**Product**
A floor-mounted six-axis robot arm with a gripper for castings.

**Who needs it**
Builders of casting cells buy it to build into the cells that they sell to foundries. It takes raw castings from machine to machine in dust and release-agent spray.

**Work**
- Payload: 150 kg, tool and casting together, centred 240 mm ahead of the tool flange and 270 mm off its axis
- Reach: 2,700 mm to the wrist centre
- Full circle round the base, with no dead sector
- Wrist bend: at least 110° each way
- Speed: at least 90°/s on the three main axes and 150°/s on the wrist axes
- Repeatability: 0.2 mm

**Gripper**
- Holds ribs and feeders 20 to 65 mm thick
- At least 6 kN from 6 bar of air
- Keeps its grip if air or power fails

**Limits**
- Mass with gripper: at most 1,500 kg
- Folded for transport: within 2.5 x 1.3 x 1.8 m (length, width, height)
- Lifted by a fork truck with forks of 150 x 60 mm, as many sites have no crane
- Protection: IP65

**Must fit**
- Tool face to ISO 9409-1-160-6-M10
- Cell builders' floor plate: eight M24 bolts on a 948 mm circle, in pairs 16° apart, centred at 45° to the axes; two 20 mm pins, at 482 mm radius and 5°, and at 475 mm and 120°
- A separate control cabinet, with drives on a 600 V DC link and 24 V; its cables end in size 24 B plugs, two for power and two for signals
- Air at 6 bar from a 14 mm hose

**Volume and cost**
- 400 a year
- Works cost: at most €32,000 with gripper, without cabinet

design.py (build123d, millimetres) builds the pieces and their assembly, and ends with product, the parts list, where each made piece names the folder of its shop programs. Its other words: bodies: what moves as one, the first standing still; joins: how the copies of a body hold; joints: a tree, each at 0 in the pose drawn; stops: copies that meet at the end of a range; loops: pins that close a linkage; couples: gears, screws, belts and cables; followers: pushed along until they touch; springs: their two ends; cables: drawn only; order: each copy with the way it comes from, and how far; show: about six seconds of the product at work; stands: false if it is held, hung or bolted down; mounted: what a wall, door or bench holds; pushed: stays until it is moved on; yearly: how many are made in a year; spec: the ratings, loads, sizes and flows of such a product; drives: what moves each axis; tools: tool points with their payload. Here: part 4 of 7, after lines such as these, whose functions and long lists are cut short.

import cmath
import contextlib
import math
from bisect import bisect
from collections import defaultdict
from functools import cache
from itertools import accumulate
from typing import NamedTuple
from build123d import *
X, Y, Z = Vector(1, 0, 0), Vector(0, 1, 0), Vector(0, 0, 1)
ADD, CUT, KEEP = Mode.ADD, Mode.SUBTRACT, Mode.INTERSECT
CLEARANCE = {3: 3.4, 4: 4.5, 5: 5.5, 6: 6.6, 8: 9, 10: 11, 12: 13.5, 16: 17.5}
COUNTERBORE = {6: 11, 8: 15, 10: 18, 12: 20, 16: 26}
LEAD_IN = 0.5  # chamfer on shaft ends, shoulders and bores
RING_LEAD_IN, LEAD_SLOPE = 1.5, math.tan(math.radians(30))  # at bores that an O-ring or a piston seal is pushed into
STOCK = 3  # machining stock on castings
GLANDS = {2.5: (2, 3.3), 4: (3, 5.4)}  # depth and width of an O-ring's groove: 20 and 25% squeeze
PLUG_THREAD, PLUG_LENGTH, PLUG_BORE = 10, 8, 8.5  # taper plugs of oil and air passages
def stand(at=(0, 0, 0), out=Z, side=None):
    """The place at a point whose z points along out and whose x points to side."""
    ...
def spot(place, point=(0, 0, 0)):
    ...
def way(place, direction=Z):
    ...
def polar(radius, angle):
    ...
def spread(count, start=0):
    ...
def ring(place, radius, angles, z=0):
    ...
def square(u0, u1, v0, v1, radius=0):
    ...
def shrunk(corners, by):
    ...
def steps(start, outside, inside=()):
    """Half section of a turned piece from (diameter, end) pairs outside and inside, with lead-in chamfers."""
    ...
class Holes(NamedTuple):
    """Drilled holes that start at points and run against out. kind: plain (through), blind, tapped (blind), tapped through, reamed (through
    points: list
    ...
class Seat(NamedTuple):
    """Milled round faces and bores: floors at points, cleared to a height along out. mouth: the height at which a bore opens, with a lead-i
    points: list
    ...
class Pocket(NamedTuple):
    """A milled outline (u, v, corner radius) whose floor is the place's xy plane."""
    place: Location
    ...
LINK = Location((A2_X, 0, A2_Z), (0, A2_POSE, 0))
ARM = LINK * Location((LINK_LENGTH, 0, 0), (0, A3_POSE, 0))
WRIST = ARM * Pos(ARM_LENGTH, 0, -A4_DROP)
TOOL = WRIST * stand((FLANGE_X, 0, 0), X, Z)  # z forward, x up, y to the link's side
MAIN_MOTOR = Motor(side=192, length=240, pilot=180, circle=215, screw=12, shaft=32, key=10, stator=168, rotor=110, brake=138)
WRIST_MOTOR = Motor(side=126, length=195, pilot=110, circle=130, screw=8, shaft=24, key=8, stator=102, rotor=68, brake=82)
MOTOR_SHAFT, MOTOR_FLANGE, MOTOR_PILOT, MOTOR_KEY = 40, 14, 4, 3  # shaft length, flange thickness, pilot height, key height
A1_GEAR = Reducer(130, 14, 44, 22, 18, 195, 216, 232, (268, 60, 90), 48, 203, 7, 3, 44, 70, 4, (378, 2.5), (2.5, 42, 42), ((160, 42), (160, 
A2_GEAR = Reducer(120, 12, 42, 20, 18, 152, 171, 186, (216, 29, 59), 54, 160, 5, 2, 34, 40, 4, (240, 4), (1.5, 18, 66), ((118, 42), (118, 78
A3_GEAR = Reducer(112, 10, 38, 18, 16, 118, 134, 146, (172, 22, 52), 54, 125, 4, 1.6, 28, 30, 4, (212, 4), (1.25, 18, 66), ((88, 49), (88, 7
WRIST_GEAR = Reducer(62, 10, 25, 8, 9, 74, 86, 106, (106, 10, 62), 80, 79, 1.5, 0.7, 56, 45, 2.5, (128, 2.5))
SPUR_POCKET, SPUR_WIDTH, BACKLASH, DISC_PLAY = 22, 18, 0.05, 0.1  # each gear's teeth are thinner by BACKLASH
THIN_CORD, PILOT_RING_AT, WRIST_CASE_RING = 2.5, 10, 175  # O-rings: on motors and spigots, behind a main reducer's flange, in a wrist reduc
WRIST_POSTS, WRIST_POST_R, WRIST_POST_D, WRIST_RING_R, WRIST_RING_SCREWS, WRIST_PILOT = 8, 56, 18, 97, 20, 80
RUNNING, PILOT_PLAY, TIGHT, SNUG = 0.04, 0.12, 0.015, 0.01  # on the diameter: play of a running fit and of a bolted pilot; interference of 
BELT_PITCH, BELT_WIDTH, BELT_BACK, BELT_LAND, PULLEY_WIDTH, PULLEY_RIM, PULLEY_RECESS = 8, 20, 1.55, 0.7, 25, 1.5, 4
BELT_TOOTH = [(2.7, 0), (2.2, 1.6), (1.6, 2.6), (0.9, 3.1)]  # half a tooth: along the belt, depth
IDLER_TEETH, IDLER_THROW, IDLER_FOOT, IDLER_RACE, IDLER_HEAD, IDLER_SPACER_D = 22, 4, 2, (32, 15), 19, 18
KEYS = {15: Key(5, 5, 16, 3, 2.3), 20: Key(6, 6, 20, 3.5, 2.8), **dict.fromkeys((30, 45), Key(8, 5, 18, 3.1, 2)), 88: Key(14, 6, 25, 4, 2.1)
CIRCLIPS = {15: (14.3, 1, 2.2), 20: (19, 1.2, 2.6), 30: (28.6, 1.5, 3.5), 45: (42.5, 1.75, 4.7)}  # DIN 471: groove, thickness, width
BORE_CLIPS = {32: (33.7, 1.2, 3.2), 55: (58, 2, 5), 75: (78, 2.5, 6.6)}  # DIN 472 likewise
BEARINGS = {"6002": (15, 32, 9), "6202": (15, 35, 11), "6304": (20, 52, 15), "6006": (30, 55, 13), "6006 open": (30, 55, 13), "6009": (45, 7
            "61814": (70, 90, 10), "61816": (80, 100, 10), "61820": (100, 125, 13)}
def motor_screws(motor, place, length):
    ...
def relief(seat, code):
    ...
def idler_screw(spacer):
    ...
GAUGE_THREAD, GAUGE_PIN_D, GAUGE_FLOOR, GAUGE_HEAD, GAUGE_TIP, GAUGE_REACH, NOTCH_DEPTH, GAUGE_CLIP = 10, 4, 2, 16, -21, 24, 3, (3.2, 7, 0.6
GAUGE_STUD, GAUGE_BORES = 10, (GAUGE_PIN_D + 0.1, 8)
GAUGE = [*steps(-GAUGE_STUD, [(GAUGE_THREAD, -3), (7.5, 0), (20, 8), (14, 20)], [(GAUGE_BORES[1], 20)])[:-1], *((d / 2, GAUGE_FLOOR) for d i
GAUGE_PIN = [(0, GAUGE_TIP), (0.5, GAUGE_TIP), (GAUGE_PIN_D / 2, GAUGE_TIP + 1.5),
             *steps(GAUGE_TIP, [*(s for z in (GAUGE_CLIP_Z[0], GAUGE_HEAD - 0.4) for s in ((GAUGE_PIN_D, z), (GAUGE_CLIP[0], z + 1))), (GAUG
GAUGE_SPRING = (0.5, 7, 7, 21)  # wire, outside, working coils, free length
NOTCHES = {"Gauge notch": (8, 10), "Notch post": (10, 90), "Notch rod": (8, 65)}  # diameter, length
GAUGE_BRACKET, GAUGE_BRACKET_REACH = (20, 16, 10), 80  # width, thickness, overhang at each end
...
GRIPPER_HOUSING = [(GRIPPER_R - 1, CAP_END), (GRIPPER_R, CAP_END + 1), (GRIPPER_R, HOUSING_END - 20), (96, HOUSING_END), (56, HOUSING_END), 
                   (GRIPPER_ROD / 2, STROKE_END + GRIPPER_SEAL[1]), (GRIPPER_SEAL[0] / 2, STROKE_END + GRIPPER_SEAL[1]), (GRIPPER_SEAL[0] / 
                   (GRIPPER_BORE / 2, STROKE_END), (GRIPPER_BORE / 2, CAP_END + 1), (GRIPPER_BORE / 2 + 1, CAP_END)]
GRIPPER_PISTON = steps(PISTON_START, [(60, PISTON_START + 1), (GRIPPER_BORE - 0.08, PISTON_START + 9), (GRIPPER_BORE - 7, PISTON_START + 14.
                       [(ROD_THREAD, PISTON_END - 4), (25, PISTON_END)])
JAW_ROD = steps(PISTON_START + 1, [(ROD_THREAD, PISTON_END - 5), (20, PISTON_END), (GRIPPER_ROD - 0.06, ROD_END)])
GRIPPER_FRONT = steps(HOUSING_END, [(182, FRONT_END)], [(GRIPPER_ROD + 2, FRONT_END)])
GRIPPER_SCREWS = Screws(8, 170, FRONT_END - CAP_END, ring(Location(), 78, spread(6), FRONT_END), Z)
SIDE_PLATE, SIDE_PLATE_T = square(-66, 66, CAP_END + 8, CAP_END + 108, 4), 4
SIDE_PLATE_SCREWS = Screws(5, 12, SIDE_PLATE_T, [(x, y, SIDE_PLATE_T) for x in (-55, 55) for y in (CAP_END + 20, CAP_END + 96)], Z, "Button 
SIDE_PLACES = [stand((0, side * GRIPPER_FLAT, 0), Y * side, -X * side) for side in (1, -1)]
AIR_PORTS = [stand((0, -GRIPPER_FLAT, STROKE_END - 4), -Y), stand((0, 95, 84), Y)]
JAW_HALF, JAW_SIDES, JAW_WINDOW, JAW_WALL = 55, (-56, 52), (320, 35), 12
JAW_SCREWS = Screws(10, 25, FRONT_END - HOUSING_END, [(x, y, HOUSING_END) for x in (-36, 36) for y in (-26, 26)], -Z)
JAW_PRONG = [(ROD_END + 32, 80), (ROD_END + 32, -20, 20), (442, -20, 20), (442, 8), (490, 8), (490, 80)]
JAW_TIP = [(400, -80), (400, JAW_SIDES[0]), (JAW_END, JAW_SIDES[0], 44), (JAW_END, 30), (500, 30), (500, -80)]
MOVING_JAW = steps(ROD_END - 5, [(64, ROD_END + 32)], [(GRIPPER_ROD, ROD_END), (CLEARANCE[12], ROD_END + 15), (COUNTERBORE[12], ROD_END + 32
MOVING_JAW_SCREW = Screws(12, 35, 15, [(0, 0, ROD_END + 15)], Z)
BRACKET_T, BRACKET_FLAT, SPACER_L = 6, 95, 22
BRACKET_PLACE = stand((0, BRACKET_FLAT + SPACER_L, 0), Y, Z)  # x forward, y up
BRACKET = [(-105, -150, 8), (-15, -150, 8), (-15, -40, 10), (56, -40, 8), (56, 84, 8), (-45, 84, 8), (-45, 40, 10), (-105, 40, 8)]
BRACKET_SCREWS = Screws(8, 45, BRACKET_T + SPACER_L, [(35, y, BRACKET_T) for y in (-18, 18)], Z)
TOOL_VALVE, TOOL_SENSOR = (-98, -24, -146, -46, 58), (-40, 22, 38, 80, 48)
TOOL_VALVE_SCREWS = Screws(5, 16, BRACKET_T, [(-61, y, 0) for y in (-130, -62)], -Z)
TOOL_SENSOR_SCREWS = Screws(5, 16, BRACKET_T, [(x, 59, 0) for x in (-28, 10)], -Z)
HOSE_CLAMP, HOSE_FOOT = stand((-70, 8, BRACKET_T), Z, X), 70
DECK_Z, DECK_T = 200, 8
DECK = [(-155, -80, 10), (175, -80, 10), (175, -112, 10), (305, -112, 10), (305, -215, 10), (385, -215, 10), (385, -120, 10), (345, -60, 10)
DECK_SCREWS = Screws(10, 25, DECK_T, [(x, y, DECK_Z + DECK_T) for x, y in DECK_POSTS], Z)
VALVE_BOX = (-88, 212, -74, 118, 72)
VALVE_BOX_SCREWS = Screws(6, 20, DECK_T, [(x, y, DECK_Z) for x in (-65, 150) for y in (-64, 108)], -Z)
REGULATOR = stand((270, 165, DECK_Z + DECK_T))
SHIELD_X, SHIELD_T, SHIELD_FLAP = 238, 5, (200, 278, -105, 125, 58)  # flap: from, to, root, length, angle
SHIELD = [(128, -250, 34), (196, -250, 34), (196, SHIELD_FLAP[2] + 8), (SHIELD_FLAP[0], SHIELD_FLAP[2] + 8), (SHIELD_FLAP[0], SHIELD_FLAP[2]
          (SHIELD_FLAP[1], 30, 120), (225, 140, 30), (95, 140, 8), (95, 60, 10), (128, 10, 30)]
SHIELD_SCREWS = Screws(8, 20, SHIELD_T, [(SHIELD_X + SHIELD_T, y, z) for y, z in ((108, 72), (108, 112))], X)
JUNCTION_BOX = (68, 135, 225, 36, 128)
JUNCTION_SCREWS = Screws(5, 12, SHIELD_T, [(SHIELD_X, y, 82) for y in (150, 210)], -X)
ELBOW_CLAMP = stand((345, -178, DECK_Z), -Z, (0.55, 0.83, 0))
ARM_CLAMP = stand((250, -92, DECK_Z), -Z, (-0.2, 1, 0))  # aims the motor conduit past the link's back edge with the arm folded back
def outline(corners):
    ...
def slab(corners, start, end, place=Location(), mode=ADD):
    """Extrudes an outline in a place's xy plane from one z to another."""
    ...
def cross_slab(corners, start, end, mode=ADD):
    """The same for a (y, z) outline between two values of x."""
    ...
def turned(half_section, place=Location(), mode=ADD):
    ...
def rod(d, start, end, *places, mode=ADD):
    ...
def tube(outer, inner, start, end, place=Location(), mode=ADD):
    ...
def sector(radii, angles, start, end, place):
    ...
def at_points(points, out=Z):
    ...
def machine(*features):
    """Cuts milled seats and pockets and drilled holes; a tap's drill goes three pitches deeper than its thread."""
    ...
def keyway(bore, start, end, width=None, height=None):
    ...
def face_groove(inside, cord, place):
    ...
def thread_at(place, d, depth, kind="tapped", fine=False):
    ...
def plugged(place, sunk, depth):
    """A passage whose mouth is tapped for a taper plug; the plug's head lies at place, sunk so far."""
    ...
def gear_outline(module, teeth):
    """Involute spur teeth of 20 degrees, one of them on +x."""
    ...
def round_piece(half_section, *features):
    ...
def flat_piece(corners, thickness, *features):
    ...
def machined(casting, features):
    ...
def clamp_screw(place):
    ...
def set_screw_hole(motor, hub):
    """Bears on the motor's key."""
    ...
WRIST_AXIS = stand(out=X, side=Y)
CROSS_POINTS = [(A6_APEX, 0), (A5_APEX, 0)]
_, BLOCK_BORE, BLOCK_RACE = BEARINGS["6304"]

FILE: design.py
BLOCK_SEATS = [Seat([(x, y, BLOCK_RACE - BLOCK_FRONT) for x, y in CROSS_POINTS], -Z, BLOCK_BORE - TIGHT, BLOCK_RACE, BLOCK_RACE),
               Seat([(x, y, -BELT_FACE - BLOCK_RACE) for x, y in CROSS_POINTS], Z, BLOCK_BORE - TIGHT, BLOCK_RACE, BLOCK_RACE),
               Seat([(x, y, BLOCK_RACE - BLOCK_FRONT - 1) for x, y in CROSS_POINTS], Z, 42, BLOCK_FRONT - BELT_FACE - 2 * BLOCK_RACE + 2, BLOCK_FRONT - BELT_FACE - 2 * BLOCK_RACE + 1),
               BLOCK_SCREWS.sunk(7).within(A5_AXIS)]
BLOCK_HOLES = [BLOCK_SCREWS.clear().within(A5_AXIS)]


BLOCK_TIERS = [(shrunk(BLOCK_OUTLINE, PILOT_PLAY / 2), -BLOCK_FRONT, -BELT_FACE - BLOCK_FLANGE_T), (shrunk(BLOCK_FLANGE, 0.5), -BELT_FACE - BLOCK_FLANGE_T, -BELT_FACE)]


def make_bearing_block():
    with BuildPart() as block:
        for tier in BLOCK_TIERS:
            slab(*tier)
        machine(*BLOCK_SEATS, *BLOCK_HOLES)
    return block.part


def make_a6_cross_shaft():
    return round_piece(*A6_CROSS_SHAFT, A6_PIN_HOLE)


def make_a5_cross_shaft():
    return round_piece(*A5_CROSS_SHAFT, A5_PIN_HOLE)


MITRE_CONE = MITRE_MODULE * MITRE_TEETH / math.sqrt(2)


def on_cone(distance, height, across=0):
    """A point of a mitre gear from its place in a tooth gap's section at the heel, brought in to a distance from the apex."""
    scale = distance / MITRE_CONE
    return Vector((MITRE_CONE + height) / math.sqrt(2), across, (MITRE_CONE - height) / math.sqrt(2)) * scale


def mitre_gap():
    """Half a tooth gap at the heel as (height over the pitch cone, half width), from its round root upward."""
    teeth, points = MITRE_TEETH * math.sqrt(2), []
    base = MITRE_CONE * math.cos(math.radians(22.5))
    for height in (-2, -1, 0, 1.5, 3.4):
        radius = MITRE_CONE + height
        roll = [math.acos(min(base / r, 1)) for r in (MITRE_CONE, radius)]
        half = math.pi / (2 * teeth) + MITRE_BACKLASH / 4 / MITRE_CONE - math.tan(roll[0]) + roll[0] + math.tan(roll[1]) - roll[1]
        points.append((radius * math.cos(half) - MITRE_CONE, radius * math.sin(half)))
    return points


MITRE_ROOT, MITRE_TIP = -3.05, 2.6


def mitre_blank(bore):
    toe = MITRE_CONE - MITRE_WIDTH
    rim = [on_cone(toe, (toe - MITRE_FRONT * math.sqrt(2)) * MITRE_CONE / toe), on_cone(toe, MITRE_TIP), on_cone(MITRE_CONE, MITRE_TIP), on_cone(MITRE_CONE, MITRE_CONE - MITRE_BACK * math.sqrt(2))]
    return [(bore / 2, MITRE_FRONT), *((p.X, p.Z) for p in rim), (MITRE_HUB / 2, MITRE_BACK), (MITRE_HUB / 2, MITRE_HUB_END - LEAD_IN), (MITRE_HUB / 2 - LEAD_IN, MITRE_HUB_END),
            (bore / 2 + LEAD_IN, MITRE_HUB_END), (bore / 2, MITRE_HUB_END - LEAD_IN)]


def mitre_teeth(bore):
    turned(mitre_blank(bore))
    wires = []
    for distance in (MITRE_CONE - MITRE_WIDTH - 4, MITRE_CONE + 2):
        left, right = ([on_cone(distance, h, side * w) for h, w in mitre_gap()] for side in (1, -1))
        wires.append(Wire([Edge.make_spline(left[::-1]), Edge.make_three_point_arc(left[0], on_cone(distance, MITRE_ROOT), right[0]), Edge.make_spline(right), Edge.make_line(right[-1], left[-1])]))
    gap = Solid.make_loft(wires, ruled=True)
    with PolarLocations(0, MITRE_TEETH, 180 / MITRE_TEETH):
        add(gap, mode=CUT)


MITRE_PIN_HOLE = Holes([(MITRE_HUB / 2, 0, MITRE_PIN_Z)], X, MITRE_PIN, MITRE_HUB, "reamed")


def make_pinned_mitre_gear():
    with BuildPart() as gear:
        mitre_teeth(15)
        machine(MITRE_PIN_HOLE)
    return gear.part


def make_keyed_mitre_gear():
    with BuildPart() as gear:
        mitre_teeth(30)
        keyway(30, MITRE_FRONT, MITRE_HUB_END)
    return gear.part


def swing_casting():
    with BuildPart() as swing:
        turned(SWING_BARREL, ROUND_COVER_PLACE)
        turned(SWING_NOSE, WRIST_AXIS)
        rod(2 * SWING_BARREL[3][0] - 2, A5_FAR + 3 + STOCK, 200, ROUND_COVER_PLACE, mode=CUT)
        rod(20, *A5_POST_BOSS_Y, stand((A5_GAUGE.position.X, 0, 0), Y))
        slab(A6_GAUGE_BOSS, -GAUGE_STUD, 0, A6_GAUGE)
        for sizes in A6_GAUGE_WAYS:
            rod(*sizes, A6_GAUGE, mode=CUT)
        turned(SWING_CAVITY, ROUND_COVER_PLACE, CUT)
        rod(76, 0, 200, A5_AXIS, mode=CUT)
        rod(100 - 2 * STOCK, PLUG_FLOOR + STOCK, 200, A5_AXIS, mode=CUT)
        rod(71 - 2 * STOCK, 0, 200, WRIST_AXIS, mode=CUT)
    return swing.part


SWING_SEATS = [Seat([(0, A5_FAR + 3, 0)], Y, 226, 60), Seat([(0, A5_FAR, 0)], Y, 2 * WRIST_GEAR.case, 3, 3), Seat([(0, -PLUG_FLOOR, 0)], -Y, 100, 34, -SWING_BARREL[0][1] - PLUG_FLOOR, RING_LEAD_IN),
               Seat([(A6_FACE + 4, 0, 0)], X, 220, STOCK + 1), Seat([(A6_FACE, 0, 0)], X, 2 * WRIST_GEAR.carrier, 4, 4),
               Seat([(A6_RACE, 0, 0)], X, 75 - TIGHT, A6_FACE - A6_RACE, A6_FACE - A6_RACE), Seat([(45, 0, 0)], X, 71, A6_RACE - 45)]
SWING_HOLES = [A5_CASE_SCREWS.tapped(), TRUNNION_SCREWS.tapped(), WRIST_CARRIER_SCREWS.within(A6_UNIT.inverse()).tapped(), *(h for place in SWING_OIL_PLUGS for h in plugged(place, 2, 26)),
               notch_hole(notch_place(A5_GAUGE), "Notch post", A5_GAUGE.position.Y - GAUGE_REACH - A5_POST_BOSS_Y[1]), thread_at(A6_GAUGE, GAUGE_THREAD, GAUGE_STUD, "tapped through")]


def make_swing_housing():
    return machined(swing_casting(), SWING_SEATS + SWING_HOLES)


TRUNNION_SEATS, TRUNNION_HOLES = [TRUNNION_SCREWS.sunk(7).within(A5_AXIS)], [TRUNNION_SCREWS.clear().within(A5_AXIS)]


def make_swing_trunnion():
    return round_piece(TRUNNION, *TRUNNION_SEATS, *TRUNNION_HOLES)


def make_a6_sleeve():
    return round_piece(A6_SLEEVE, *A6_SLEEVE_KEYS)


def make_a5_pivot_shaft():
    return round_piece(A5_PIVOT_SHAFT, *A5_PIVOT_KEYS)


def make_a6_input_shaft():
    return round_piece(A6_INPUT_SHAFT, *A6_INPUT_KEYS)


ROUND_COVER_SEATS = [ROUND_COVER_SCREWS.sunk(2).within(ROUND_COVER_PLACE)]
ROUND_COVER_HOLES = [s.clear().within(ROUND_COVER_PLACE) for s in (ROUND_COVER_SCREWS, A5_CARRIER_SCREWS)]


def make_round_cover():
    return round_piece(ROUND_COVER, *ROUND_COVER_SEATS, *ROUND_COVER_HOLES)


ROUND_CAP_HOLES = [thread_at(ROUND_CAP_PLUG, PLUG_THREAD, 8, "tapped through"), thread_at(ROUND_CAP_DIMPLE, 5, 5, "blind")]


def make_round_cap():
    return round_piece(ROUND_CAP, *ROUND_CAP_HOLES)


FLANGE_NOTCH = TOOL.inverse() * WRIST * A6_NOTCH
TOOL_FLANGE_SEATS = [FLANGE_SCREWS.sunk(17)]
TOOL_FLANGE_HOLES = [FLANGE_SCREWS.clear(), TOOL_SCREWS.tapped(), Holes([(TOOL_CIRCLE, 0, 0)], Z, TOOL_PIN, 16, "dowel"), notch_hole(FLANGE_NOTCH, "Notch rod", -FLANGE_NOTCH.position.Z - FLANGE_T)]


def make_tool_flange():
    return round_piece(TOOL_FLANGE, *TOOL_FLANGE_SEATS, *TOOL_FLANGE_HOLES)


def make_gauge_cartridge():
    return round_piece(GAUGE)


def make_gauge_pin():
    return round_piece(GAUGE_PIN)


def make_gauge_spring():
    wire, outside, _, _ = GAUGE_SPRING
    return round_piece(square(outside / 2 - wire, outside / 2, 0, GAUGE_HEAD - GAUGE_FLOOR))


def notch_section(name):
    d, length = NOTCHES[name]
    return steps(-length, [(d + 2 * TIGHT, 0)])


def notched(name):
    with BuildPart() as piece:
        turned(notch_section(name))
        cross_slab([(0, -NOTCH_DEPTH), (NOTCH_DEPTH + 1, 1), (-NOTCH_DEPTH - 1, 1)], -10, 10, CUT)
    return piece.part


GAUGE_BRACKET_ENDS = (-GAUGE_BRACKET_REACH - GAUGE_BRACKET[2], GAUGE_BRACKET[2])
GAUGE_BRACKET_HOLES = [GAUGE_BRACKET_SCREW.clear(), thread_at(Location(), GAUGE_THREAD, GAUGE_BRACKET[1], "tapped through")]


def make_gauge_bracket():
    width, thickness, _ = GAUGE_BRACKET
    with BuildPart() as bracket:
        cross_slab(square(-width / 2, width / 2, -thickness, 0), *GAUGE_BRACKET_ENDS)
        machine(*GAUGE_BRACKET_HOLES)
    return bracket.part


# ---------------------------------------------------------------- gripper
ADAPTER_SEATS = [TOOL_SCREWS.sunk(ADAPTER_END - 20), Pocket(stand((0, BRACKET_FLAT, 0), Y, Z), square(-15, ADAPTER_END + 15, -50, 50, 10), 6)]
ADAPTER_HOLES = [TOOL_SCREWS.clear(), END_CAP_SCREWS.tapped(), Holes([(TOOL_CIRCLE, 0, 0)], -Z, TOOL_PIN + 0.1, 16, "blind"), BRACKET_SCREWS.within(BRACKET_PLACE.inverse()).tapped()]


def make_gripper_adapter():
    return round_piece(ADAPTER, *ADAPTER_SEATS, *ADAPTER_HOLES)


END_CAP_SEATS = [END_CAP_SCREWS.sunk(CAP_END - ADAPTER_END - 18)]
END_CAP_HOLES = [END_CAP_SCREWS.clear(), GRIPPER_SCREWS.tapped(), thread_at(AIR_PORTS[1], 10, 12), Holes([AIR_PORTS[1].position], Y, 6, 56, "blind"), Holes([(0, 40, PISTON_START)], Z, 10, 38, "blind")]


def make_gripper_end_cap():
    return round_piece(END_CAP, *END_CAP_SEATS, *END_CAP_HOLES)


HOUSING_SEATS = [Pocket(place, square(-85, 85, CAP_END - 15, HOUSING_END + 15, 10), GRIPPER_R - GRIPPER_FLAT + 1) for place in SIDE_PLACES]

HOUSING_HOLES = [GRIPPER_SCREWS.clear(FRONT_END - HOUSING_END), *(SIDE_PLATE_SCREWS.within(place.inverse()).tapped() for place in SIDE_PLACES),
                 thread_at(AIR_PORTS[0], 10, 12), Holes([AIR_PORTS[0].position], -Y, 6, 30)]


def make_gripper_housing():
    return round_piece(GRIPPER_HOUSING, *HOUSING_SEATS, *HOUSING_HOLES)


def make_gripper_piston():
    return round_piece(GRIPPER_PISTON)


def make_jaw_rod():
    return round_piece(JAW_ROD, MOVING_JAW_SCREW.tapped())


FRONT_HOLES = [GRIPPER_SCREWS.clear(depth=FRONT_END - HOUSING_END), JAW_SCREWS.clear()]


def make_gripper_front():
    return round_piece(GRIPPER_FRONT, *FRONT_HOLES)


SIDE_PLATE_HOLES = [SIDE_PLATE_SCREWS.clear(), Holes([(0, AIR_PORTS[0].position.Z, SIDE_PLATE_T)], Z, 19, SIDE_PLATE_T)]


def make_side_plate():
    return flat_piece(SIDE_PLATE, SIDE_PLATE_T, *SIDE_PLATE_HOLES)


JAW_HOLLOWS = [Pocket(stand((0, JAW_SIDES[0] + JAW_WALL, 0), Y, Z), square(JAW_WINDOW[0], JAW_END + 30, -JAW_WINDOW[1], JAW_WINDOW[1], 12), JAW_SIDES[1] - JAW_SIDES[0] - JAW_WALL),
             Pocket(stand((0, JAW_SIDES[0] + JAW_WALL + 1, 0), -Y, Z), square(JAW_END - 48, JAW_END + 50, -JAW_WINDOW[1], JAW_WINDOW[1], 20), JAW_WALL + 1),
             *(Pocket(stand((-JAW_HALF, 0, 0), X, Z), [(u, -v, *r) for u, v, *r in corners], 2 * JAW_HALF) for corners in (JAW_PRONG, JAW_TIP))]
JAW_FOOT = square(-JAW_HALF, JAW_HALF, *JAW_SIDES)
JAW_SEATS, JAW_HOLES = [Seat([(0, 0, JAW_WINDOW[0] + 1)], -Z, GRIPPER_ROD + 2, JAW_WINDOW[0] + 1 - FRONT_END)], [JAW_SCREWS.tapped()]


def jaw_casting(stock=STOCK):
    with BuildPart() as jaw:
        slab(JAW_FOOT, FRONT_END - stock, JAW_END)
        machine(*JAW_HOLLOWS, JAW_SEATS[0]._replace(d=GRIPPER_ROD + 2 - 2 * STOCK, height=JAW_END))
    return jaw.part


def make_fixed_jaw():
    return machined(jaw_casting(0), JAW_SEATS + JAW_HOLES)


def make_moving_jaw():
    return round_piece(MOVING_JAW)


BRACKET_HOLES = [BRACKET_SCREWS.clear(depth=BRACKET_T), TOOL_VALVE_SCREWS.clear(), TOOL_SENSOR_SCREWS.clear(), clamp_screw(HOSE_CLAMP).tapped(through=BRACKET_T)]


def make_valve_bracket():
    return flat_piece(BRACKET, BRACKET_T, *BRACKET_HOLES)


DECK_PLACE = Pos(0, 0, DECK_Z)
DECK_HOLES = [h.within(DECK_PLACE) for h in (DECK_SCREWS.clear(), VALVE_BOX_SCREWS.clear(), *(clamp_screw(c).tapped(through=DECK_T) for c in (ELBOW_CLAMP, ARM_CLAMP)), Holes([REGULATOR.position], Z, 24, DECK_T, "tapped through"))]


def make_supply_deck():
    return flat_piece(DECK, DECK_T, *DECK_HOLES)


SHIELD_PLACE, SHIELD_BEND = stand((SHIELD_X, 0, 0), X, Y), 8
SHIELD_HOLES = [s.clear().within(SHIELD_PLACE) for s in (SHIELD_SCREWS, JUNCTION_SCREWS)] + [Holes(ring(Pos(221, -38), 15, spread(3, 90), SHIELD_T), Z, 13, SHIELD_T)]


def make_hose_shield():
    start, end, root, length, angle = SHIELD_FLAP
    hinge = stand((end, root, SHIELD_T + SHIELD_BEND), -X, -Z)
    with BuildPart() as shield:
        slab(SHIELD, 0, SHIELD_T)
        sector((SHIELD_BEND, SHIELD_BEND + SHIELD_T), (0, angle), 0, end - start, hinge)
        slab(square(SHIELD_BEND, SHIELD_BEND + SHIELD_T, 0, length), 0, end - start, hinge * Rot(0, 0, angle))
        machine(*SHIELD_HOLES)
    return shield.part


# ---------------------------------------------------------------- bought: servo motors, along z from the flange, shaft forward
def motor_stack(m):
    """Where the winding room ends, the frame ends, the brake ends and the cover closes."""
    return -round(0.6 * m.length), -round(0.66 * m.length), -round(0.82 * m.length), 6 - m.length


def motor_frame(m):
    half, (room, back, _, _) = m.side / 2, motor_stack(m)
    notch = m.circle / 2 / math.sqrt(2) - m.screw
    with BuildPart() as frame:
        slab([(x * u, y * v) for x, y, order in ((1, 1, 1), (-1, 1, -1), (-1, -1, 1), (1, -1, -1)) for u, v in [(half - 3, notch - 6), (notch, notch), (notch - 6, half - 3)][::order]], back, -MOTOR_FLANGE)
        slab(square(-half, half, -half, half, m.side / 6), -MOTOR_FLANGE, 0)
        face_groove(m.pilot, THIN_CORD, Location())
        turned(steps(-2, [(m.pilot - PILOT_PLAY, MOTOR_PILOT)]))
        rod(m.stator, room, -MOTOR_FLANGE - 4, mode=CUT)
        rod(m.shaft + 10, back, MOTOR_PILOT, mode=CUT)
        rod(2 * m.shaft + 8, -MOTOR_FLANGE - 4, -2, mode=CUT)
        rod(2 * m.shaft + 8, back + 2, room, mode=CUT)
        machine(motor_screws(m, Location(), 0).clear())
    return frame.part


def motor_cover(m):
    _, back, brake, inside = motor_stack(m)
    with BuildPart() as cover:
        for flats, start, end in ((m.side - 14, brake, back), (m.side * 0.78, -m.length, brake)):
            slab([(*polar(flats / 2 / math.cos(math.pi / 8), a), 6) for a in spread(8, 22.5)], start, end)
        rod(m.brake, brake + 4, back, mode=CUT)
        rod(56, inside, brake + 4, mode=CUT)
    return cover.part


def motor_plug_ends(m):
    """The mouths of the power plug and the resolver plug, and the way they look."""
    along = Y if m is MAIN_MOTOR else Z
    return [(Vector(m.side / 2 + 16, y, z) + along * 70, along) for y, z in ((-18, motor_stack(m)[1] + 16), (18, motor_stack(m)[2] + 14))] if m is WRIST_MOTOR else [
        (Vector(m.side / 2 + 16 - inset, 0, z) + along * 70, along) for inset, z in ((0, motor_stack(m)[1] - 18), (10, motor_stack(m)[2] - 22))]


def motor_plug(m, which):
    end, along = motor_plug_ends(m)[which]
    cover = [motor_cover(m), motor_frame(m)]
    with BuildPart() as plug:
        rod(26, -m.side / 5.2, 14, stand(end - along * 70, X))
        turned([(0, 0), (10, 0), (10, 22), (14, 22), (14, 58), (9, 62), (9, 70), (0, 70)], stand(end - along * 70, along))
        add(cover, mode=CUT)
    return plug.part


def motor_stator(m):
    room = motor_stack(m)[0]
    return round_piece([(m.rotor / 2 + 1, -36), (m.rotor / 2 + 4, -36), (m.rotor / 2 + 4, -21, 4), (m.stator / 2 - 3, -21, 4), (m.stator / 2 - 3, -36), (m.stator / 2, -36), (m.stator / 2, room + 16),
                        (m.stator / 2 - 3, room + 16), (m.stator / 2 - 3, room + 2, 4), (m.rotor / 2 + 4, room + 2, 4), (m.rotor / 2 + 4, room + 16), (m.rotor / 2 + 1, room + 16)])


def motor_rotor(m):
    room, back, brake, inside = motor_stack(m)
    with BuildPart() as rotor:
        turned(steps(inside + 3, [(30, brake + 2), (m.shaft + 3 - RUNNING, room), (m.shaft + 12, room + 16), (m.rotor, -36), (m.shaft + 12, -MOTOR_FLANGE - 4), (m.shaft + 3 - RUNNING, MOTOR_PILOT),
                                  (m.shaft - RUNNING / 2, MOTOR_SHAFT)]))
        slab(square(0, m.shaft / 2 + MOTOR_KEY, PILOT_PLAY / 2 - m.key / 2, m.key / 2 - PILOT_PLAY / 2), MOTOR_PILOT + 4, MOTOR_SHAFT - 6)
    return rotor.part


def motor_bearing_places(m):
    return [Pos(0, 0, -MOTOR_FLANGE - 4), Location((0, 0, motor_stack(m)[0]), (180, 0, 0))]


def motor_bearing(m):
    return round_piece(square(m.shaft / 2 + 1.5, m.shaft + 4, 0, motor_stack(m)[0] - motor_stack(m)[1] - 2, 1))


def motor_brake(m):
    _, back, brake, _ = motor_stack(m)
    return round_piece([(m.shaft / 2 + 2, brake + 6), (m.brake / 2 - 3, brake + 6), (m.brake / 2 - 3, back - 10), (m.brake / 2, back - 10), (m.brake / 2, back), (m.shaft / 2 + 2, back)])


def motor_resolver(m):
    return round_piece(square(15.4, 28, motor_stack(m)[3] + 4, motor_stack(m)[2], 2))


def motor_cap(m):
    return round_piece([(0, -m.length), (16, -m.length), (16, -m.length - 8, 3), (0, -m.length - 8)])


# ---------------------------------------------------------------- bought: cycloidal reducers
def discs_end(g):
    return g.front + 2 * g.disc + 3


def crank_points(g):
    return [polar(g.spur[0] * (g.spur[1] + g.spur[2]) / 2, a) for a in spread(3)] if g.spur else [(0, 0)]


def posts(g, start, end, grow=0, shift=0, mode=ADD):
    """The carrier's posts, or with grow the windows for them in a disc."""
    if not g.spur:
        return rod(WRIST_POST_D + 2 * grow, start, end, *at_points(ring(Pos(shift, 0), WRIST_POST_R, spread(WRIST_POSTS, 22.5))), mode=mode)
    for turn in spread(3):
        core = Wire.make_polygon([spot(Pos(shift, 0, start), polar(r, a + turn)) for r, a in g.posts[:3]])
        extrude(Face(core.offset_2d(g.posts[3] + grow)), end - start, dir=Z, mode=mode)


def reducer_case(g, *features):
    (radius, start, end), pilot = g.flange, g.case - PILOT_PLAY / 2
    with BuildPart() as case:
        turned([(g.bore, g.nose), (pilot, g.nose), (pilot, g.length - 2 * LEAD_IN), (pilot - LEAD_IN, g.length), (g.bore, g.length), (g.bore, discs_end(g)),
                (g.pin_circle, discs_end(g)), (g.pin_circle, g.front), (g.bore, g.front)])
        if radius > g.case:
            tube(2 * radius, 2 * g.case - 2, start, end)
            tube(2 * g.case, 2 * (g.case - GLANDS[g.cord][0]), 0, GLANDS[g.cord][1], Pos(0, 0, end + PILOT_RING_AT), CUT)
        else:
            face_groove(WRIST_CASE_RING, g.cord, Pos(0, 0, g.length))
        rod(2 * g.pin, g.front, discs_end(g), *at_points(ring(Location(), g.pin_circle, spread(g.pins))), mode=CUT)
        machine(*features)
    return case.part


def ring_pins(g):
    with BuildPart() as pins:
        rod(2 * g.pin, g.front + 0.2, discs_end(g) - 0.2, *at_points(ring(Location(), g.pin_circle, spread(g.pins))))
        tube(2 * g.pin_circle - 0.6, 2 * (g.pin_circle - g.pin) + 0.6, g.front + 0.2, g.front + 0.8)
    return pins.part


def reducer_carrier(g, *features):
    with BuildPart() as carrier:
        turned(steps(0, [(2 * g.carrier - PILOT_PLAY, g.front)]))
        posts(g, g.front, discs_end(g))
        face_groove(*g.face_ring, stand(out=-Z))
        rod(g.crank + RUNNING, 0, g.front, *at_points(crank_points(g)), mode=CUT)
        if g.spur:
            rod(g.spur[0] * (g.spur[2] + 2) + 3, 0, SPUR_POCKET, *at_points(crank_points(g)), mode=CUT)
            rod(g.spur[0] * (g.spur[1] + 2) + 8, 0, SPUR_POCKET + 2, mode=CUT)
            rod(g.hollow, 0, g.front, mode=CUT)
        machine(*features)
    return carrier.part


def hold_flange(g, *features):
    with BuildPart() as flange:
        rod(2 * g.carrier - PILOT_PLAY, discs_end(g), g.length - 2)
        rod(g.crank + RUNNING, 0, g.length, *at_points(crank_points(g)), mode=CUT)
        rod(g.hollow, 0, g.length, mode=CUT)
        machine(*features)
    return flange.part


def lobed_disc(g, side):
    """One lobe fewer than the ring has pins; drawn about its own eccentric."""
    def flank(turn):
        a, throw = 2 * math.pi * turn / (g.pins - 1), side * g.throw
        centre = Vector(g.pin_circle * math.cos(a) - throw * math.cos(g.pins * a), g.pin_circle * math.sin(a) - throw * math.sin(g.pins * a))
        normal = Vector(g.pin_circle * math.cos(a) - throw * g.pins * math.cos(g.pins * a), g.pin_circle * math.sin(a) - throw * g.pins * math.sin(g.pins * a))
        return centre - normal.normalized() * (g.pin + DISC_PLAY)

    start = g.front + 1 + (g.disc + 1) * (side < 0)
    with BuildPart() as disc:
        rim = Wire([Edge.make_spline([flank(lobe + k / 8 + (side < 0) / 2) for k in range(9)]) for lobe in range(g.pins - 1)])
        extrude(Pos(0, 0, start) * Face(rim), g.disc, dir=Z)
        rod(eccentric_d(g) + RUNNING, 0, g.length, *at_points(crank_points(g)), mode=CUT)
        rod(g.hollow + 2 * g.throw + 2, 0, g.length, mode=CUT)
        posts(g, 0, g.length, g.throw + 0.6, mode=CUT)
    return disc.part


def eccentric_d(g):
    return g.crank + 2 * g.throw + 6


def crankshaft(g, bore=0):
    with BuildPart() as crank:
        rod(g.crank, 2 if g.spur else 0, g.length - 2)
        rod(eccentric_d(g), g.front + 0.1, g.front + g.disc + 1.4, Pos(g.throw, 0))
        rod(eccentric_d(g), g.front + g.disc + 1.6, discs_end(g) - 0.1, Pos(-g.throw, 0))
        if g.spur:
            extrude(Location((0, 0, 2), (0, 0, 180 / g.spur[2])) * gear_outline(g.spur[0], g.spur[2]), SPUR_WIDTH, dir=Z)
        else:
            rod(bore, 0, g.length, mode=CUT)
            keyway(bore, 0, g.length)
    return crank.part


def inner_ring(bore, outside, width):
    """With its balls or rollers."""
    r, depth = bore / 2, (outside - bore) / 2
    return round_piece([(r + 0.4, 0), (r + 0.3 * depth, 0), (r + 0.3 * depth, 0.25 * width), (r + 0.8 * depth, 0.25 * width, min(0.2 * width, 0.2 * depth)),
                        (r + 0.8 * depth, 0.75 * width, min(0.2 * width, 0.2 * depth)), (r + 0.3 * depth, 0.75 * width), (r + 0.3 * depth, width), (r + 0.4, width), (r, width - 0.4), (r, 0.4)])


def outer_ring(bore, outside, width):
    r, depth = outside / 2, (outside - bore) / 2
    groove, lip = r - 0.2 * depth + RUNNING / 2, r - 0.62 * depth
    return round_piece([(lip, 0), (r - 0.4, 0), (r, 0.4), (r, width - 0.4), (r - 0.4, width), (lip, width), (lip, 0.75 * width + 0.05), (groove, 0.75 * width + 0.05), (groove, 0.25 * width - 0.05), (lip, 0.25 * width - 0.05)])


def main_race(g):
    return 2 * g.carrier - PILOT_PLAY, 2 * g.bore, g.race


def lip_seal(shaft, outside, width):
    r, out = shaft / 2, outside / 2
    wall = min(1.5, 0.3 * (out - r), 0.3 * width)
    return round_piece([(r, width * 0.55), (r + 0.6 * wall, 0), (out - 0.4, 0), (out, 0.4), (out, width), (out - wall, width), (out - wall, wall), (r + 1.7 * wall, wall), (r + 1.7 * wall, width * 0.8), (r, width * 0.8)])


def main_seal(g):
    return lip_seal(*main_race(g)[:2], g.race // 2 + 1)


# ---------------------------------------------------------------- bought: standard parts
def belt_point(belt, along, height):
    """The point so far round the belt from where it meets its driver, and so high over the pitch line."""
    along %= belt.teeth * BELT_PITCH
    for centre, radius, meets, wrap, run in belt.course(belt.centres):
        if along < wrap + run:
            point = centre + cmath.rect(1, meets - min(along, wrap) / radius) * complex(radius + height, min(wrap - along, 0))
            return point.real, point.imag * belt.side
        along -= wrap + run


def toothed_belt(belt):
    marks = [0, *accumulate(length for *_, wrap, run in belt.course(belt.centres) for length in (wrap / 2, wrap / 2, run))][:-1]
    back = [belt_point(belt, along, BELT_BACK) for along in marks]
    outside = Wire([edge for k in (0, 3, 6) for edge in (Edge.make_three_point_arc(*back[k:k + 3]), Edge.make_line(back[k + 2], back[k - 6]))])
    tooth = [(-u, depth) for u, depth in BELT_TOOTH] + BELT_TOOTH[::-1]
    inside = Wire.make_polygon([belt_point(belt, (k + 0.5) * BELT_PITCH + u, -BELT_LAND - depth) for k in range(belt.teeth) for u, depth in tooth])
    with BuildPart() as piece:
        extrude(Pos(0, 0, (PULLEY_WIDTH - BELT_WIDTH) / 2) * Face(outside, [inside]), BELT_WIDTH, dir=Z)
    return piece.part


def toothed_wheel(teeth, first=0):
    """first: the angle of a groove. Gives the radius over the teeth."""
    radius = teeth * BELT_PITCH / (2 * math.pi) - BELT_LAND - 0.1
    groove = [(radius + 1, -3.3), *((radius - depth - 0.35, -u - 0.35) for u, depth in BELT_TOOTH[1:]), *((radius - depth - 0.35, u + 0.35) for u, depth in BELT_TOOTH[:0:-1]), (radius + 1, 3.3)]
    with BuildSketch() as rim:
        Circle(radius)
        with PolarLocations(0, teeth, first):
            add(outline(groove), mode=CUT)
    extrude(rim.sketch, PULLEY_WIDTH, dir=Z)
    return radius


def pulley(belt, end, bore, before=0, after=0, keyed_at=0):
    """The driver (end 0) or the flanged follower (end 1) of a belt, with a boss before its teeth, and a boss or a recess after them; keyed_at: the keyway's angle from the line of centres."""
    with BuildPart() as piece:
        radius = toothed_wheel(belt[end], belt.groove(2 * end) - keyed_at)
        if end:
            rod(2 * radius + 5, 0, PULLEY_RIM, Location(), Pos(0, 0, PULLEY_WIDTH - PULLEY_RIM))
        rod(round(bore + 2 * KEYS[bore].hub + 4), -before, PULLEY_WIDTH + after)
        if after < 0:
            rod(bore + 12, PULLEY_WIDTH + after, PULLEY_WIDTH, mode=CUT)
        turned([(0, -before), (bore / 2 + LEAD_IN, -before), (bore / 2, LEAD_IN - before), (bore / 2, PULLEY_WIDTH + after - LEAD_IN), (bore / 2 + LEAD_IN, PULLEY_WIDTH + after), (0, PULLEY_WIDTH + after)], mode=CUT)
        keyway(bore, -before, PULLEY_WIDTH + after)
    return piece.part


def make_idler_wheel():
    d, width = IDLER_RACE
    with BuildPart() as wheel:
        toothed_wheel(IDLER_TEETH)
        turned(steps(-1, [(d + RUNNING, width / 3 - 0.05), (d + 3 + RUNNING, 2 * width / 3 + 0.05), (d + RUNNING, width), (d + 6, PULLEY_WIDTH + 1)]), mode=CUT)
    return wheel.part


def make_idler_eccentric():
    d, width = IDLER_RACE
    with BuildPart() as hub:
        turned(steps(0.5, [(d, width / 3), (d + 3, 2 * width / 3), (d, width)]), Pos(-IDLER_THROW, 0))
        rod(IDLER_SPACER_D, -IDLER_FOOT, 1)
        slab(hexagon(13), width, IDLER_HEAD)
        machine(idler_screw(0).clear())
    return hub.part


COUPLING_THREADS = [COUPLING_SCREW.tapped(), set_screw_hole(WRIST_MOTOR, COUPLING[0])]


def make_coupling():
    d, start, end = COUPLING[0], COUPLING[1] - WRIST_MOTOR_X, COUPLING[2] - WRIST_MOTOR_X
    bellows = [s for z in range(start + 18, end - 16, 4) for s in ((d - 10, z + 2), (d - 2, z + 4))]
    with BuildPart() as coupling:
        turned(steps(start, [(d, start + 18), *bellows[:-1], (d, end)], [(WRIST_MOTOR.shaft, start + 18), (d - 11, end - 16), (15, end)]))
        keyway(WRIST_MOTOR.shaft, start, start + 18, WRIST_MOTOR.key, MOTOR_KEY + 0.3)
        slab(square(0, d, -0.75, 0.75), end - 16, end, mode=CUT)
        machine(Seat(COUPLING_SCREW.points, Y, 9.5, 14), COUPLING_SCREW.clear(), *COUPLING_THREADS)
    return coupling.part


def parallel_key(key):
    return flat_piece(key.corners, key.height)


def circlip(d):
    groove, thick, wide = CIRCLIPS[d]
    with BuildPart() as clip:
        with BuildSketch():
            with Locations((0.2 * wide, 0)):
                Circle(groove / 2 + 0.8 * wide)
            Circle(groove / 2, mode=CUT)
            Rectangle(d, d / 5, align=(Align.MAX, Align.CENTER), mode=CUT)
        extrude(amount=thick)
    return clip.part


def bore_circlip(bore):
    groove, thick, wide = BORE_CLIPS[bore]
    with BuildPart() as clip:
        with BuildSketch():
            Circle(groove / 2)
            with Locations((-0.2 * wide, 0)):
                Circle(groove / 2 - 0.8 * wide, mode=CUT)
            Rectangle(bore, bore / 4, align=(Align.MAX, Align.CENTER), mode=CUT)
        extrude(amount=thick)
    return clip.part


def bush(bore, outside, length):
    return round_piece(steps(0, [(outside, length)], [(bore + RUNNING + TIGHT, length)]))


def shim(bore):
    return round_piece(square(bore / 2 + 0.1, SHIMS[bore] / 2, 0, SHIM))


def make_steady_bush():
    """Its rubber jacket takes up the scatter of the tube's drawn bore."""
    return bush(15, 20.5, 15)


def pin(d, length):
    return round_piece(steps(0, [(d, length)]))


def o_ring(inside, cord):
    """Free, so that it stands into the face that squeezes it."""
    with BuildPart() as piece:
        Torus((inside + cord) / 2, cord / 2)
    return piece.part


def hexagon(flats):
    return [polar(flats / math.sqrt(3), a) for a in spread(6)]


def screw(kind, d, length):
    """ISO 4762 cap screw, ISO 7380 button screw, ISO 4017 bolt or ISO 4026 set screw."""
    head, key = {3: (5.5, 2.5), 4: (7, 3), 5: (8.5, 4), 6: (10, 5), 8: (13, 6), 10: (16, 8), 12: (18, 10), 16: (24, 14)}[d]
    shank = [(0, -length), (d / 2 - 0.6, -length), (d / 2, 0.6 - length), (d / 2, 0)]
    with BuildPart() as piece:
        if kind == "Cap screw":
            turned([*shank, (head / 2, 0), (head / 2, 0.9 * d), (head / 2 - 0.1 * d, d), (0, d)])
            slab(hexagon(key), 0.45 * d, d, mode=CUT)
        elif kind == "Button screw":
            turned([*shank, (head / 2 + 0.3, 0), (head / 2 + 0.3, 0.1 * d), (0.68 * d, 0.38 * d), (0.38 * d, 0.55 * d), (0, 0.55 * d)])
            slab(hexagon(key - 1), 0.15 * d, d, mode=CUT)
        elif kind == "Set screw":
            turned([*shank, (0, 0)])
            slab(hexagon(d / 2), -0.4 * d, 0, mode=CUT)
        else:
            turned([*shank, (0, 0)])
            slab(hexagon(head), 0, 0.625 * d)
    return piece.part


def make_nut():
    return flat_piece(hexagon(18), 10.8, Holes([(0, 0, 10.8)], Z, TIE_ROD_D, 10.8))


def make_screw_plug():
    with BuildPart() as plug:
        turned(steps(-7, [(10, 0), (22, 4)]))
        slab(hexagon(6), -1, 4, mode=CUT)
    return plug.part


def taper_plug(thread, length):
    with BuildPart() as plug:
        turned(steps(-length, [(thread, 0)]))
        slab(hexagon(thread / 2), -length / 2, 0, mode=CUT)
    return plug.part


def make_oil_tube():
    with BuildPart() as pipe:
        turned(steps(-PLUG_LENGTH, [(PLUG_THREAD, 0), (14, OIL_TUBE_L - 44), (22, OIL_TUBE_L)], [(6, 4), (10, OIL_TUBE_L - 4), (0, OIL_TUBE_L)]))
        for start, end in ((-44, -32), (-26, -20), (-14, -2)):
            with BuildSketch(Plane.XY.offset(OIL_TUBE_L + start)) as nut:
                RegularPolygon(12, 6, major_radius=False)
                Circle(8, mode=CUT)
            extrude(nut.sketch, end - start)
    return pipe.part


def make_roof_plug():
    return round_piece(steps(-12, [(ROOF_PLUG_D, 0), (ROOF_PLUG_D + 6, 2)], [(ROOF_PLUG_D - 4, 0), (0, 2)]))


def make_gauge_clip():
    groove, outside, thick = GAUGE_CLIP
    with BuildPart() as clip:
        tube(outside, groove, 0, thick)
        slab([(0, 0), (-outside, 0.9 * outside), (-outside, -0.9 * outside)], 0, thick, mode=CUT)
    return clip.part


def make_sealing_cap():
    return round_piece(steps(0, [(BEARINGS["6002"][1], 7)], [(BEARINGS["6002"][1] - 4, 5), (0, 7)]))


def make_air_fitting():
    with BuildPart() as fitting:
        turned(steps(-9, [(10, 0), (13, 22)], [(5, 12), (8, 22)]))
        slab(hexagon(15), 0, 7)
        rod(5, 0, 7, mode=CUT)
    return fitting.part


CHECK_VALVE_PORTS = {"inlet": (-20, 0, 18), "pilot": (-18, 0, 32), "sense": (18, 0, 18)}


def make_check_valve():
    with BuildPart() as valve:
        turned(steps(-9, [(10, 0), (16, 7), (22, 40)], [(5, 20), (0, 40)]))
        slab(hexagon(19), 1, 7)
        rod(5, 0, 8, mode=CUT)
        for name, (x, _, z) in CHECK_VALVE_PORTS.items():
            rod(13 if name == "inlet" else 9, 8, abs(x), stand((0, 0, z), X * x))
    return valve.part


def make_buffer():
    return round_piece([(0, -BUFFER_STUD), (4, -BUFFER_STUD), (4, 0), (BUFFER_D / 2, 0), (BUFFER_D / 2, BUFFER_H, 3), (0, BUFFER_H)])


def clamp_ring(d, height):
    tube(d + 2 * CLAMP_WALL, d + 1, -CLAMP_WIDTH / 2, CLAMP_WIDTH / 2, stand((0, 0, height), X))
    tube(d + 2 * CLAMP_WALL + 2, d + 2 * CLAMP_WALL - 6, -CLAMP_WIDTH / 2 + 5, CLAMP_WIDTH / 2 - 5, stand((0, 0, height), X), CUT)


def conduit_clamp(d, foot=CLAMP_FOOT):
    with BuildPart() as clamp:
        clamp_ring(d, foot + d / 2)
        slab(square(-CLAMP_WIDTH / 2, CLAMP_WIDTH / 2, -d / 4 - 6, d / 4 + 6, 3), 0, foot - 0.5)
        rod(COUNTERBORE[8], 10, foot + d + 20, mode=CUT)
        machine(clamp_screw(Location()).clear())
    return clamp.part


def make_twin_clamp():
    with BuildPart() as clamp:
        slab(square(-38, 38, -CLAMP_WIDTH / 2, CLAMP_WIDTH / 2, 4), 0, 5)
        for d, height in zip((MOTOR_CONDUIT_D, CONDUIT_D), TWIN_HEIGHTS):
            tube(d + 18, d + 1, -CLAMP_WIDTH / 2, CLAMP_WIDTH / 2, stand((0, 0, height), X))
        machine(TWIN_SCREWS.clear())
    return clamp.part


def make_conduit_outlet():
    with BuildPart() as outlet:
        slab(square(-OUTLET_SIZE[0] / 2, OUTLET_SIZE[0] / 2, -OUTLET_SIZE[1] / 2, OUTLET_SIZE[1] / 2, 10), 0, 5)
        turned(steps(5, [(CONDUIT_D + 22, 14), (CONDUIT_D + 14, 34)]))
        rod(CONDUIT_D + 1, 0, 40, mode=CUT)
        machine(OUTLET_SCREWS.clear())
    return outlet.part


def enclosure(size, screws, *glands):
    """A closed box with a lid seam, tapped feet and cable glands."""
    x0, x1, y0, y1, height = size
    with BuildPart() as box:
        slab(square(x0, x1, y0, y1, 7), 0, height - 13)
        slab(square(x0 + 1.5, x1 - 1.5, y0 + 1.5, y1 - 1.5, 6), 0, height - 11)
        slab(square(x0, x1, y0, y1, 7), height - 11.5, height)
        for at, out in glands:
            turned(steps(-2, [(22, 6), (18, 20)]), stand(at, out))
        machine(screws.tapped())
    return box.part


VALVE_BOX_PLACE, JUNCTION_PLACE, ON_BRACKET = Pos(0, 0, DECK_Z + DECK_T), SHIELD_PLACE * Pos(0, 0, SHIELD_T), Pos(0, 0, BRACKET_T)
VALVE_GLANDS = [((VALVE_BOX[0], y, 34), -X) for y in (60, 95)] + [((VALVE_BOX[1], y, 30), X) for y in (-10, 30, 70, 100)]
JUNCTION_GLANDS = [((180, JUNCTION_BOX[3], 24), -Y), ((JUNCTION_BOX[2], 88, 26), X)]
REGULATOR_PORT_Z = -38


def make_valve_box():
    return enclosure(VALVE_BOX, VALVE_BOX_SCREWS.within(VALVE_BOX_PLACE), *VALVE_GLANDS)


def make_junction_box():
    return enclosure((*JUNCTION_BOX[1:], JUNCTION_BOX[0]), JUNCTION_SCREWS.within(JUNCTION_PLACE), *JUNCTION_GLANDS)


def make_tool_valve():
    return enclosure(TOOL_VALVE, TOOL_VALVE_SCREWS.within(ON_BRACKET), ((TOOL_VALVE[1], -70, 26), X), ((TOOL_VALVE[1], -120, 26), X))


def make_tool_sensor_box():
    return enclosure(TOOL_SENSOR, TOOL_SENSOR_SCREWS.within(ON_BRACKET), ((TOOL_SENSOR[1], 59, 22), X))


def make_regulator():
    with BuildPart() as regulator:
        turned(steps(-64, [(44, -DECK_T), (24, 2), (10, 22)]))
        rod(40, 0, 38, stand((0, 0, REGULATOR_PORT_Z), X))  # pressure gauge
        rod(12, -26, 26, stand((0, 0, REGULATOR_PORT_Z), Y))  # tube ports
    return regulator.part


def make_regulator_knob():
    return round_piece([(0, 22), (5, 22), (5, 2), (15, 2), (15, 40, 3), (0, 40)])


def make_dowel():
    return pin(TOOL_PIN, 20)


def make_cross_pin():
    return pin(MITRE_PIN, MITRE_HUB - 2)


def cable_gland(lead):
    """Drawn closed on its lead; without a lead it is a blind plug."""
    with BuildPart() as gland:
        turned(steps(-BOX_WALL, [(GLAND_THREAD, 0), (23, 3), *([(20, 10), (22, GLAND_LENGTH)] if lead else [])], [(lead, GLAND_LENGTH)] if lead else ()))
        for start, end in ((1, 5), (11, 18))[:2 if lead else 1]:
            slab(hexagon(22 + 1 * (start > 1)), start, end)
        if lead:
            rod(lead, -BOX_WALL, GLAND_LENGTH, mode=CUT)
    return gland.part


def make_air_coupling():
    with BuildPart() as coupling:
        turned(steps(-AIR_EAR_T - 18, [(18, -AIR_EAR_T), (GLAND_THREAD, 0), (23, 16), (26, 42)]))
        slab(hexagon(24), 0, 8)
        rod(10, -AIR_EAR_T - 18, 42, mode=CUT)
    return coupling.part


def make_earth_lug():
    with BuildPart() as lug:
        slab([(-8, -8, 7), (6, -8, 7), (13, -3), (26, -3), (26, 3), (13, 3), (6, 8, 7), (-8, 8, 7)], 0, LUG_THICKNESS)
        tube(8, 5, 13, 26, stand((0, 0, 4.1), X))
        rod(8.4, 0, LUG_THICKNESS, mode=CUT)
    return lug.part


def idler_spacer(length):
    return bush(CLEARANCE[6], IDLER_SPACER_D, length)


def make_spacer():
    return bush(CLEARANCE[8], 18, SPACER_L)


# What is cut into each reducer's case, carrier and hold flange.
WRIST_CASE_HOLES = Holes(ring(Location(), WRIST_RING_R, spread(WRIST_RING_SCREWS), WRIST_GEAR.length), Z, CLEARANCE[8], WRIST_GEAR.length)
WRIST_CASE_THREADS = Holes(ring(Location(), WRIST_RING_R, spread(WRIST_RING_SCREWS, 9), WRIST_GEAR.length), Z, 8, 18, "tapped")
A3_THROUGH = A3_CARRIER_SCREWS.within(A3_UNIT)
LOW_RACE_SEAT = Seat([(0, 0, 34)], -Z, 100 - TIGHT, 11)

REDUCER_CUTS = {
    "A1": ([A1_CASE_SCREWS.clear().within(A1_UNIT)], [A1_CARRIER_SCREWS.tapped().within(A1_UNIT), LOW_RACE_SEAT, relief(LOW_RACE_SEAT, "61816")], []),
    "A2": ([A2_CASE_SCREWS.clear().within(A2_UNIT)], [A2_CARRIER_SCREWS.tapped().within(A2_UNIT)], []),
    "A3": ([A3_CASE_SCREWS.tapped(through=30).within(LINK.inverse() * ARM * A3_UNIT)], [A3_THROUGH.clear()], [A3_THROUGH.clear(), A3_THROUGH.sunk(20)]),
    "Wrist": ([WRIST_CASE_HOLES, WRIST_CASE_THREADS], [WRIST_CARRIER_SCREWS.clear(), A5_CARRIER_SCREWS.tapped().within(A5_UNIT), Seat([(0, 0, 3)], -Z, WRIST_PILOT, 3)],
              [WRIST_CARRIER_SCREWS.clear(), WRIST_CARRIER_SCREWS.sunk(12)])}
REDUCERS = {"A1": A1_GEAR, "A2": A2_GEAR, "A3": A3_GEAR, "Wrist": WRIST_GEAR}
MOTORS = {"Main": MAIN_MOTOR, "Wrist": WRIST_MOTOR}
PULLEYS = {"A4 motor pulley": (A4_BELT, 0, 15, 0, 0, 90), "A4 tube pulley": (A4_BELT, 1, 45, 0, A4_RACE_X - A4_PULLEY_X - PULLEY_WIDTH), "A6 motor pulley": (A6_BELT, 0, 15, 0, 0, -90), "A6 tube pulley": (A6_BELT, 1, 30),
           "A5 cross pulley": (A5_CHEEK_BELT, 0, 20, A5_PLANE + BELT_FACE), "A5 pivot pulley": (A5_CHEEK_BELT, 1, 15, 1.5),
           "A6 cross pulley": (A6_CHEEK_BELT, 0, 20, A6_PLANE + BELT_FACE), "A6 sleeve pulley": (A6_CHEEK_BELT, 1, 30, A6_PLANE + BELT_FACE, -PULLEY_RECESS)}
BELTS = {"A4 belt": A4_BELT, "A6 belt": A6_BELT, "A5 cheek belt": A5_CHEEK_BELT, "A6 cheek belt": A6_CHEEK_BELT}
SEALS = {"Centre seal": (CABLE_TUBE_D, 85, 8), "A2 input seal": (50, 72, 8), "A3 input seal": (25, 47, 7), "Rod seal": (ROD_D, 46, 8), "Rod wiper": (ROD_D, 46, 5), "Gripper rod seal": (GRIPPER_ROD, *GRIPPER_SEAL),
         "A4 input seal": (48, 72, 7), "A6 tube seal": (32, 40, 7), "Inner shaft seal": (15, 21, 3), "Cross shaft seal": (20, 42, 7), "Sleeve seal": (30, 47, 7), "Pivot seal": (100, 120, 8)}
SEAL_KINDS = {"Rod seal": "hydraulic rod seal {}, polyurethane u-cup, 400 bar", "Rod wiper": "rod wiper {}, NBR", "Gripper rod seal": "pneumatic rod seal {}, NBR"}
BUSHES = {"Trunnion bush": (PIN_D, BUSH_D, BUSH_L), "Eye bush": (PIN_D, BUSH_D, 50), "Rod bush": ROD_BUSH, "Needle bearing 15": (15, 21, 12), "Needle bearing 30": (30, 37, 12)}

# ---------------------------------------------------------------- layout: where each copy stands, what carries it, and when it goes in
PLACES, BODIES, SCREWS, O_RINGS = defaultdict(list), defaultdict(list), {}, {}
JOINS, JOINTS, COUPLES, STOPS, SPRINGS, ORDER = [], [], [], [], [], [[]]


def xyz(vector):
    return [round(v, 4) for v in Vector(vector)]


def fit(piece, body, *places):
    """Stands copies of a piece on a body and gives their names."""
    names = [f"{piece}-{len(PLACES[piece]) + k + 1}" for k in range(len(places))]
    PLACES[piece] += places
    BODIES[body] += names
    return names


def put(names, *moves):
    """A step of assembly; the moves lead from the copies' place outward."""
    step = {"from": xyz(moves[0].normalized()), "travel": round(moves[0].length, 1)} if len(moves) == 1 else {"path": [xyz(m) for m in moves]}
    ORDER[-1].append({"put": names, **step})


def mount(piece, body, place, *moves, on=None, join="press"):
    """Fits one copy; a move that is a number runs along the place's z."""
    name = fit(piece, body, place)[0]
    put([name], *(m if isinstance(m, Vector) else way(place) * m for m in moves or [100]))
    if on:
        JOINS.append([name, on, join])
    return name


@contextlib.contextmanager
def group(name, *moves):
    ORDER.append([])
    yield
    ORDER[-2].append({"group": name, "steps": ORDER[-1]})
    ORDER.pop()
    put([f"@{name}"], *moves)


def fasten(screws, body, frame=Location(), *then):
    """Screws are class 10.9. Short ones stretch too little to keep their preload, and come coated with thread lock, which seals their holes too."""
    piece, out = f"{screws.kind} M{screws.d}x{screws.length}{' with thread lock' if screws.length <= 4 * screws.d else ''}", way(frame, screws.out)
    SCREWS[piece] = screws.kind, screws.d, screws.length
    put(fit(piece, body, *(stand(spot(frame, p), out) for p in screws.points)), out * (screws.length + 2), *then)
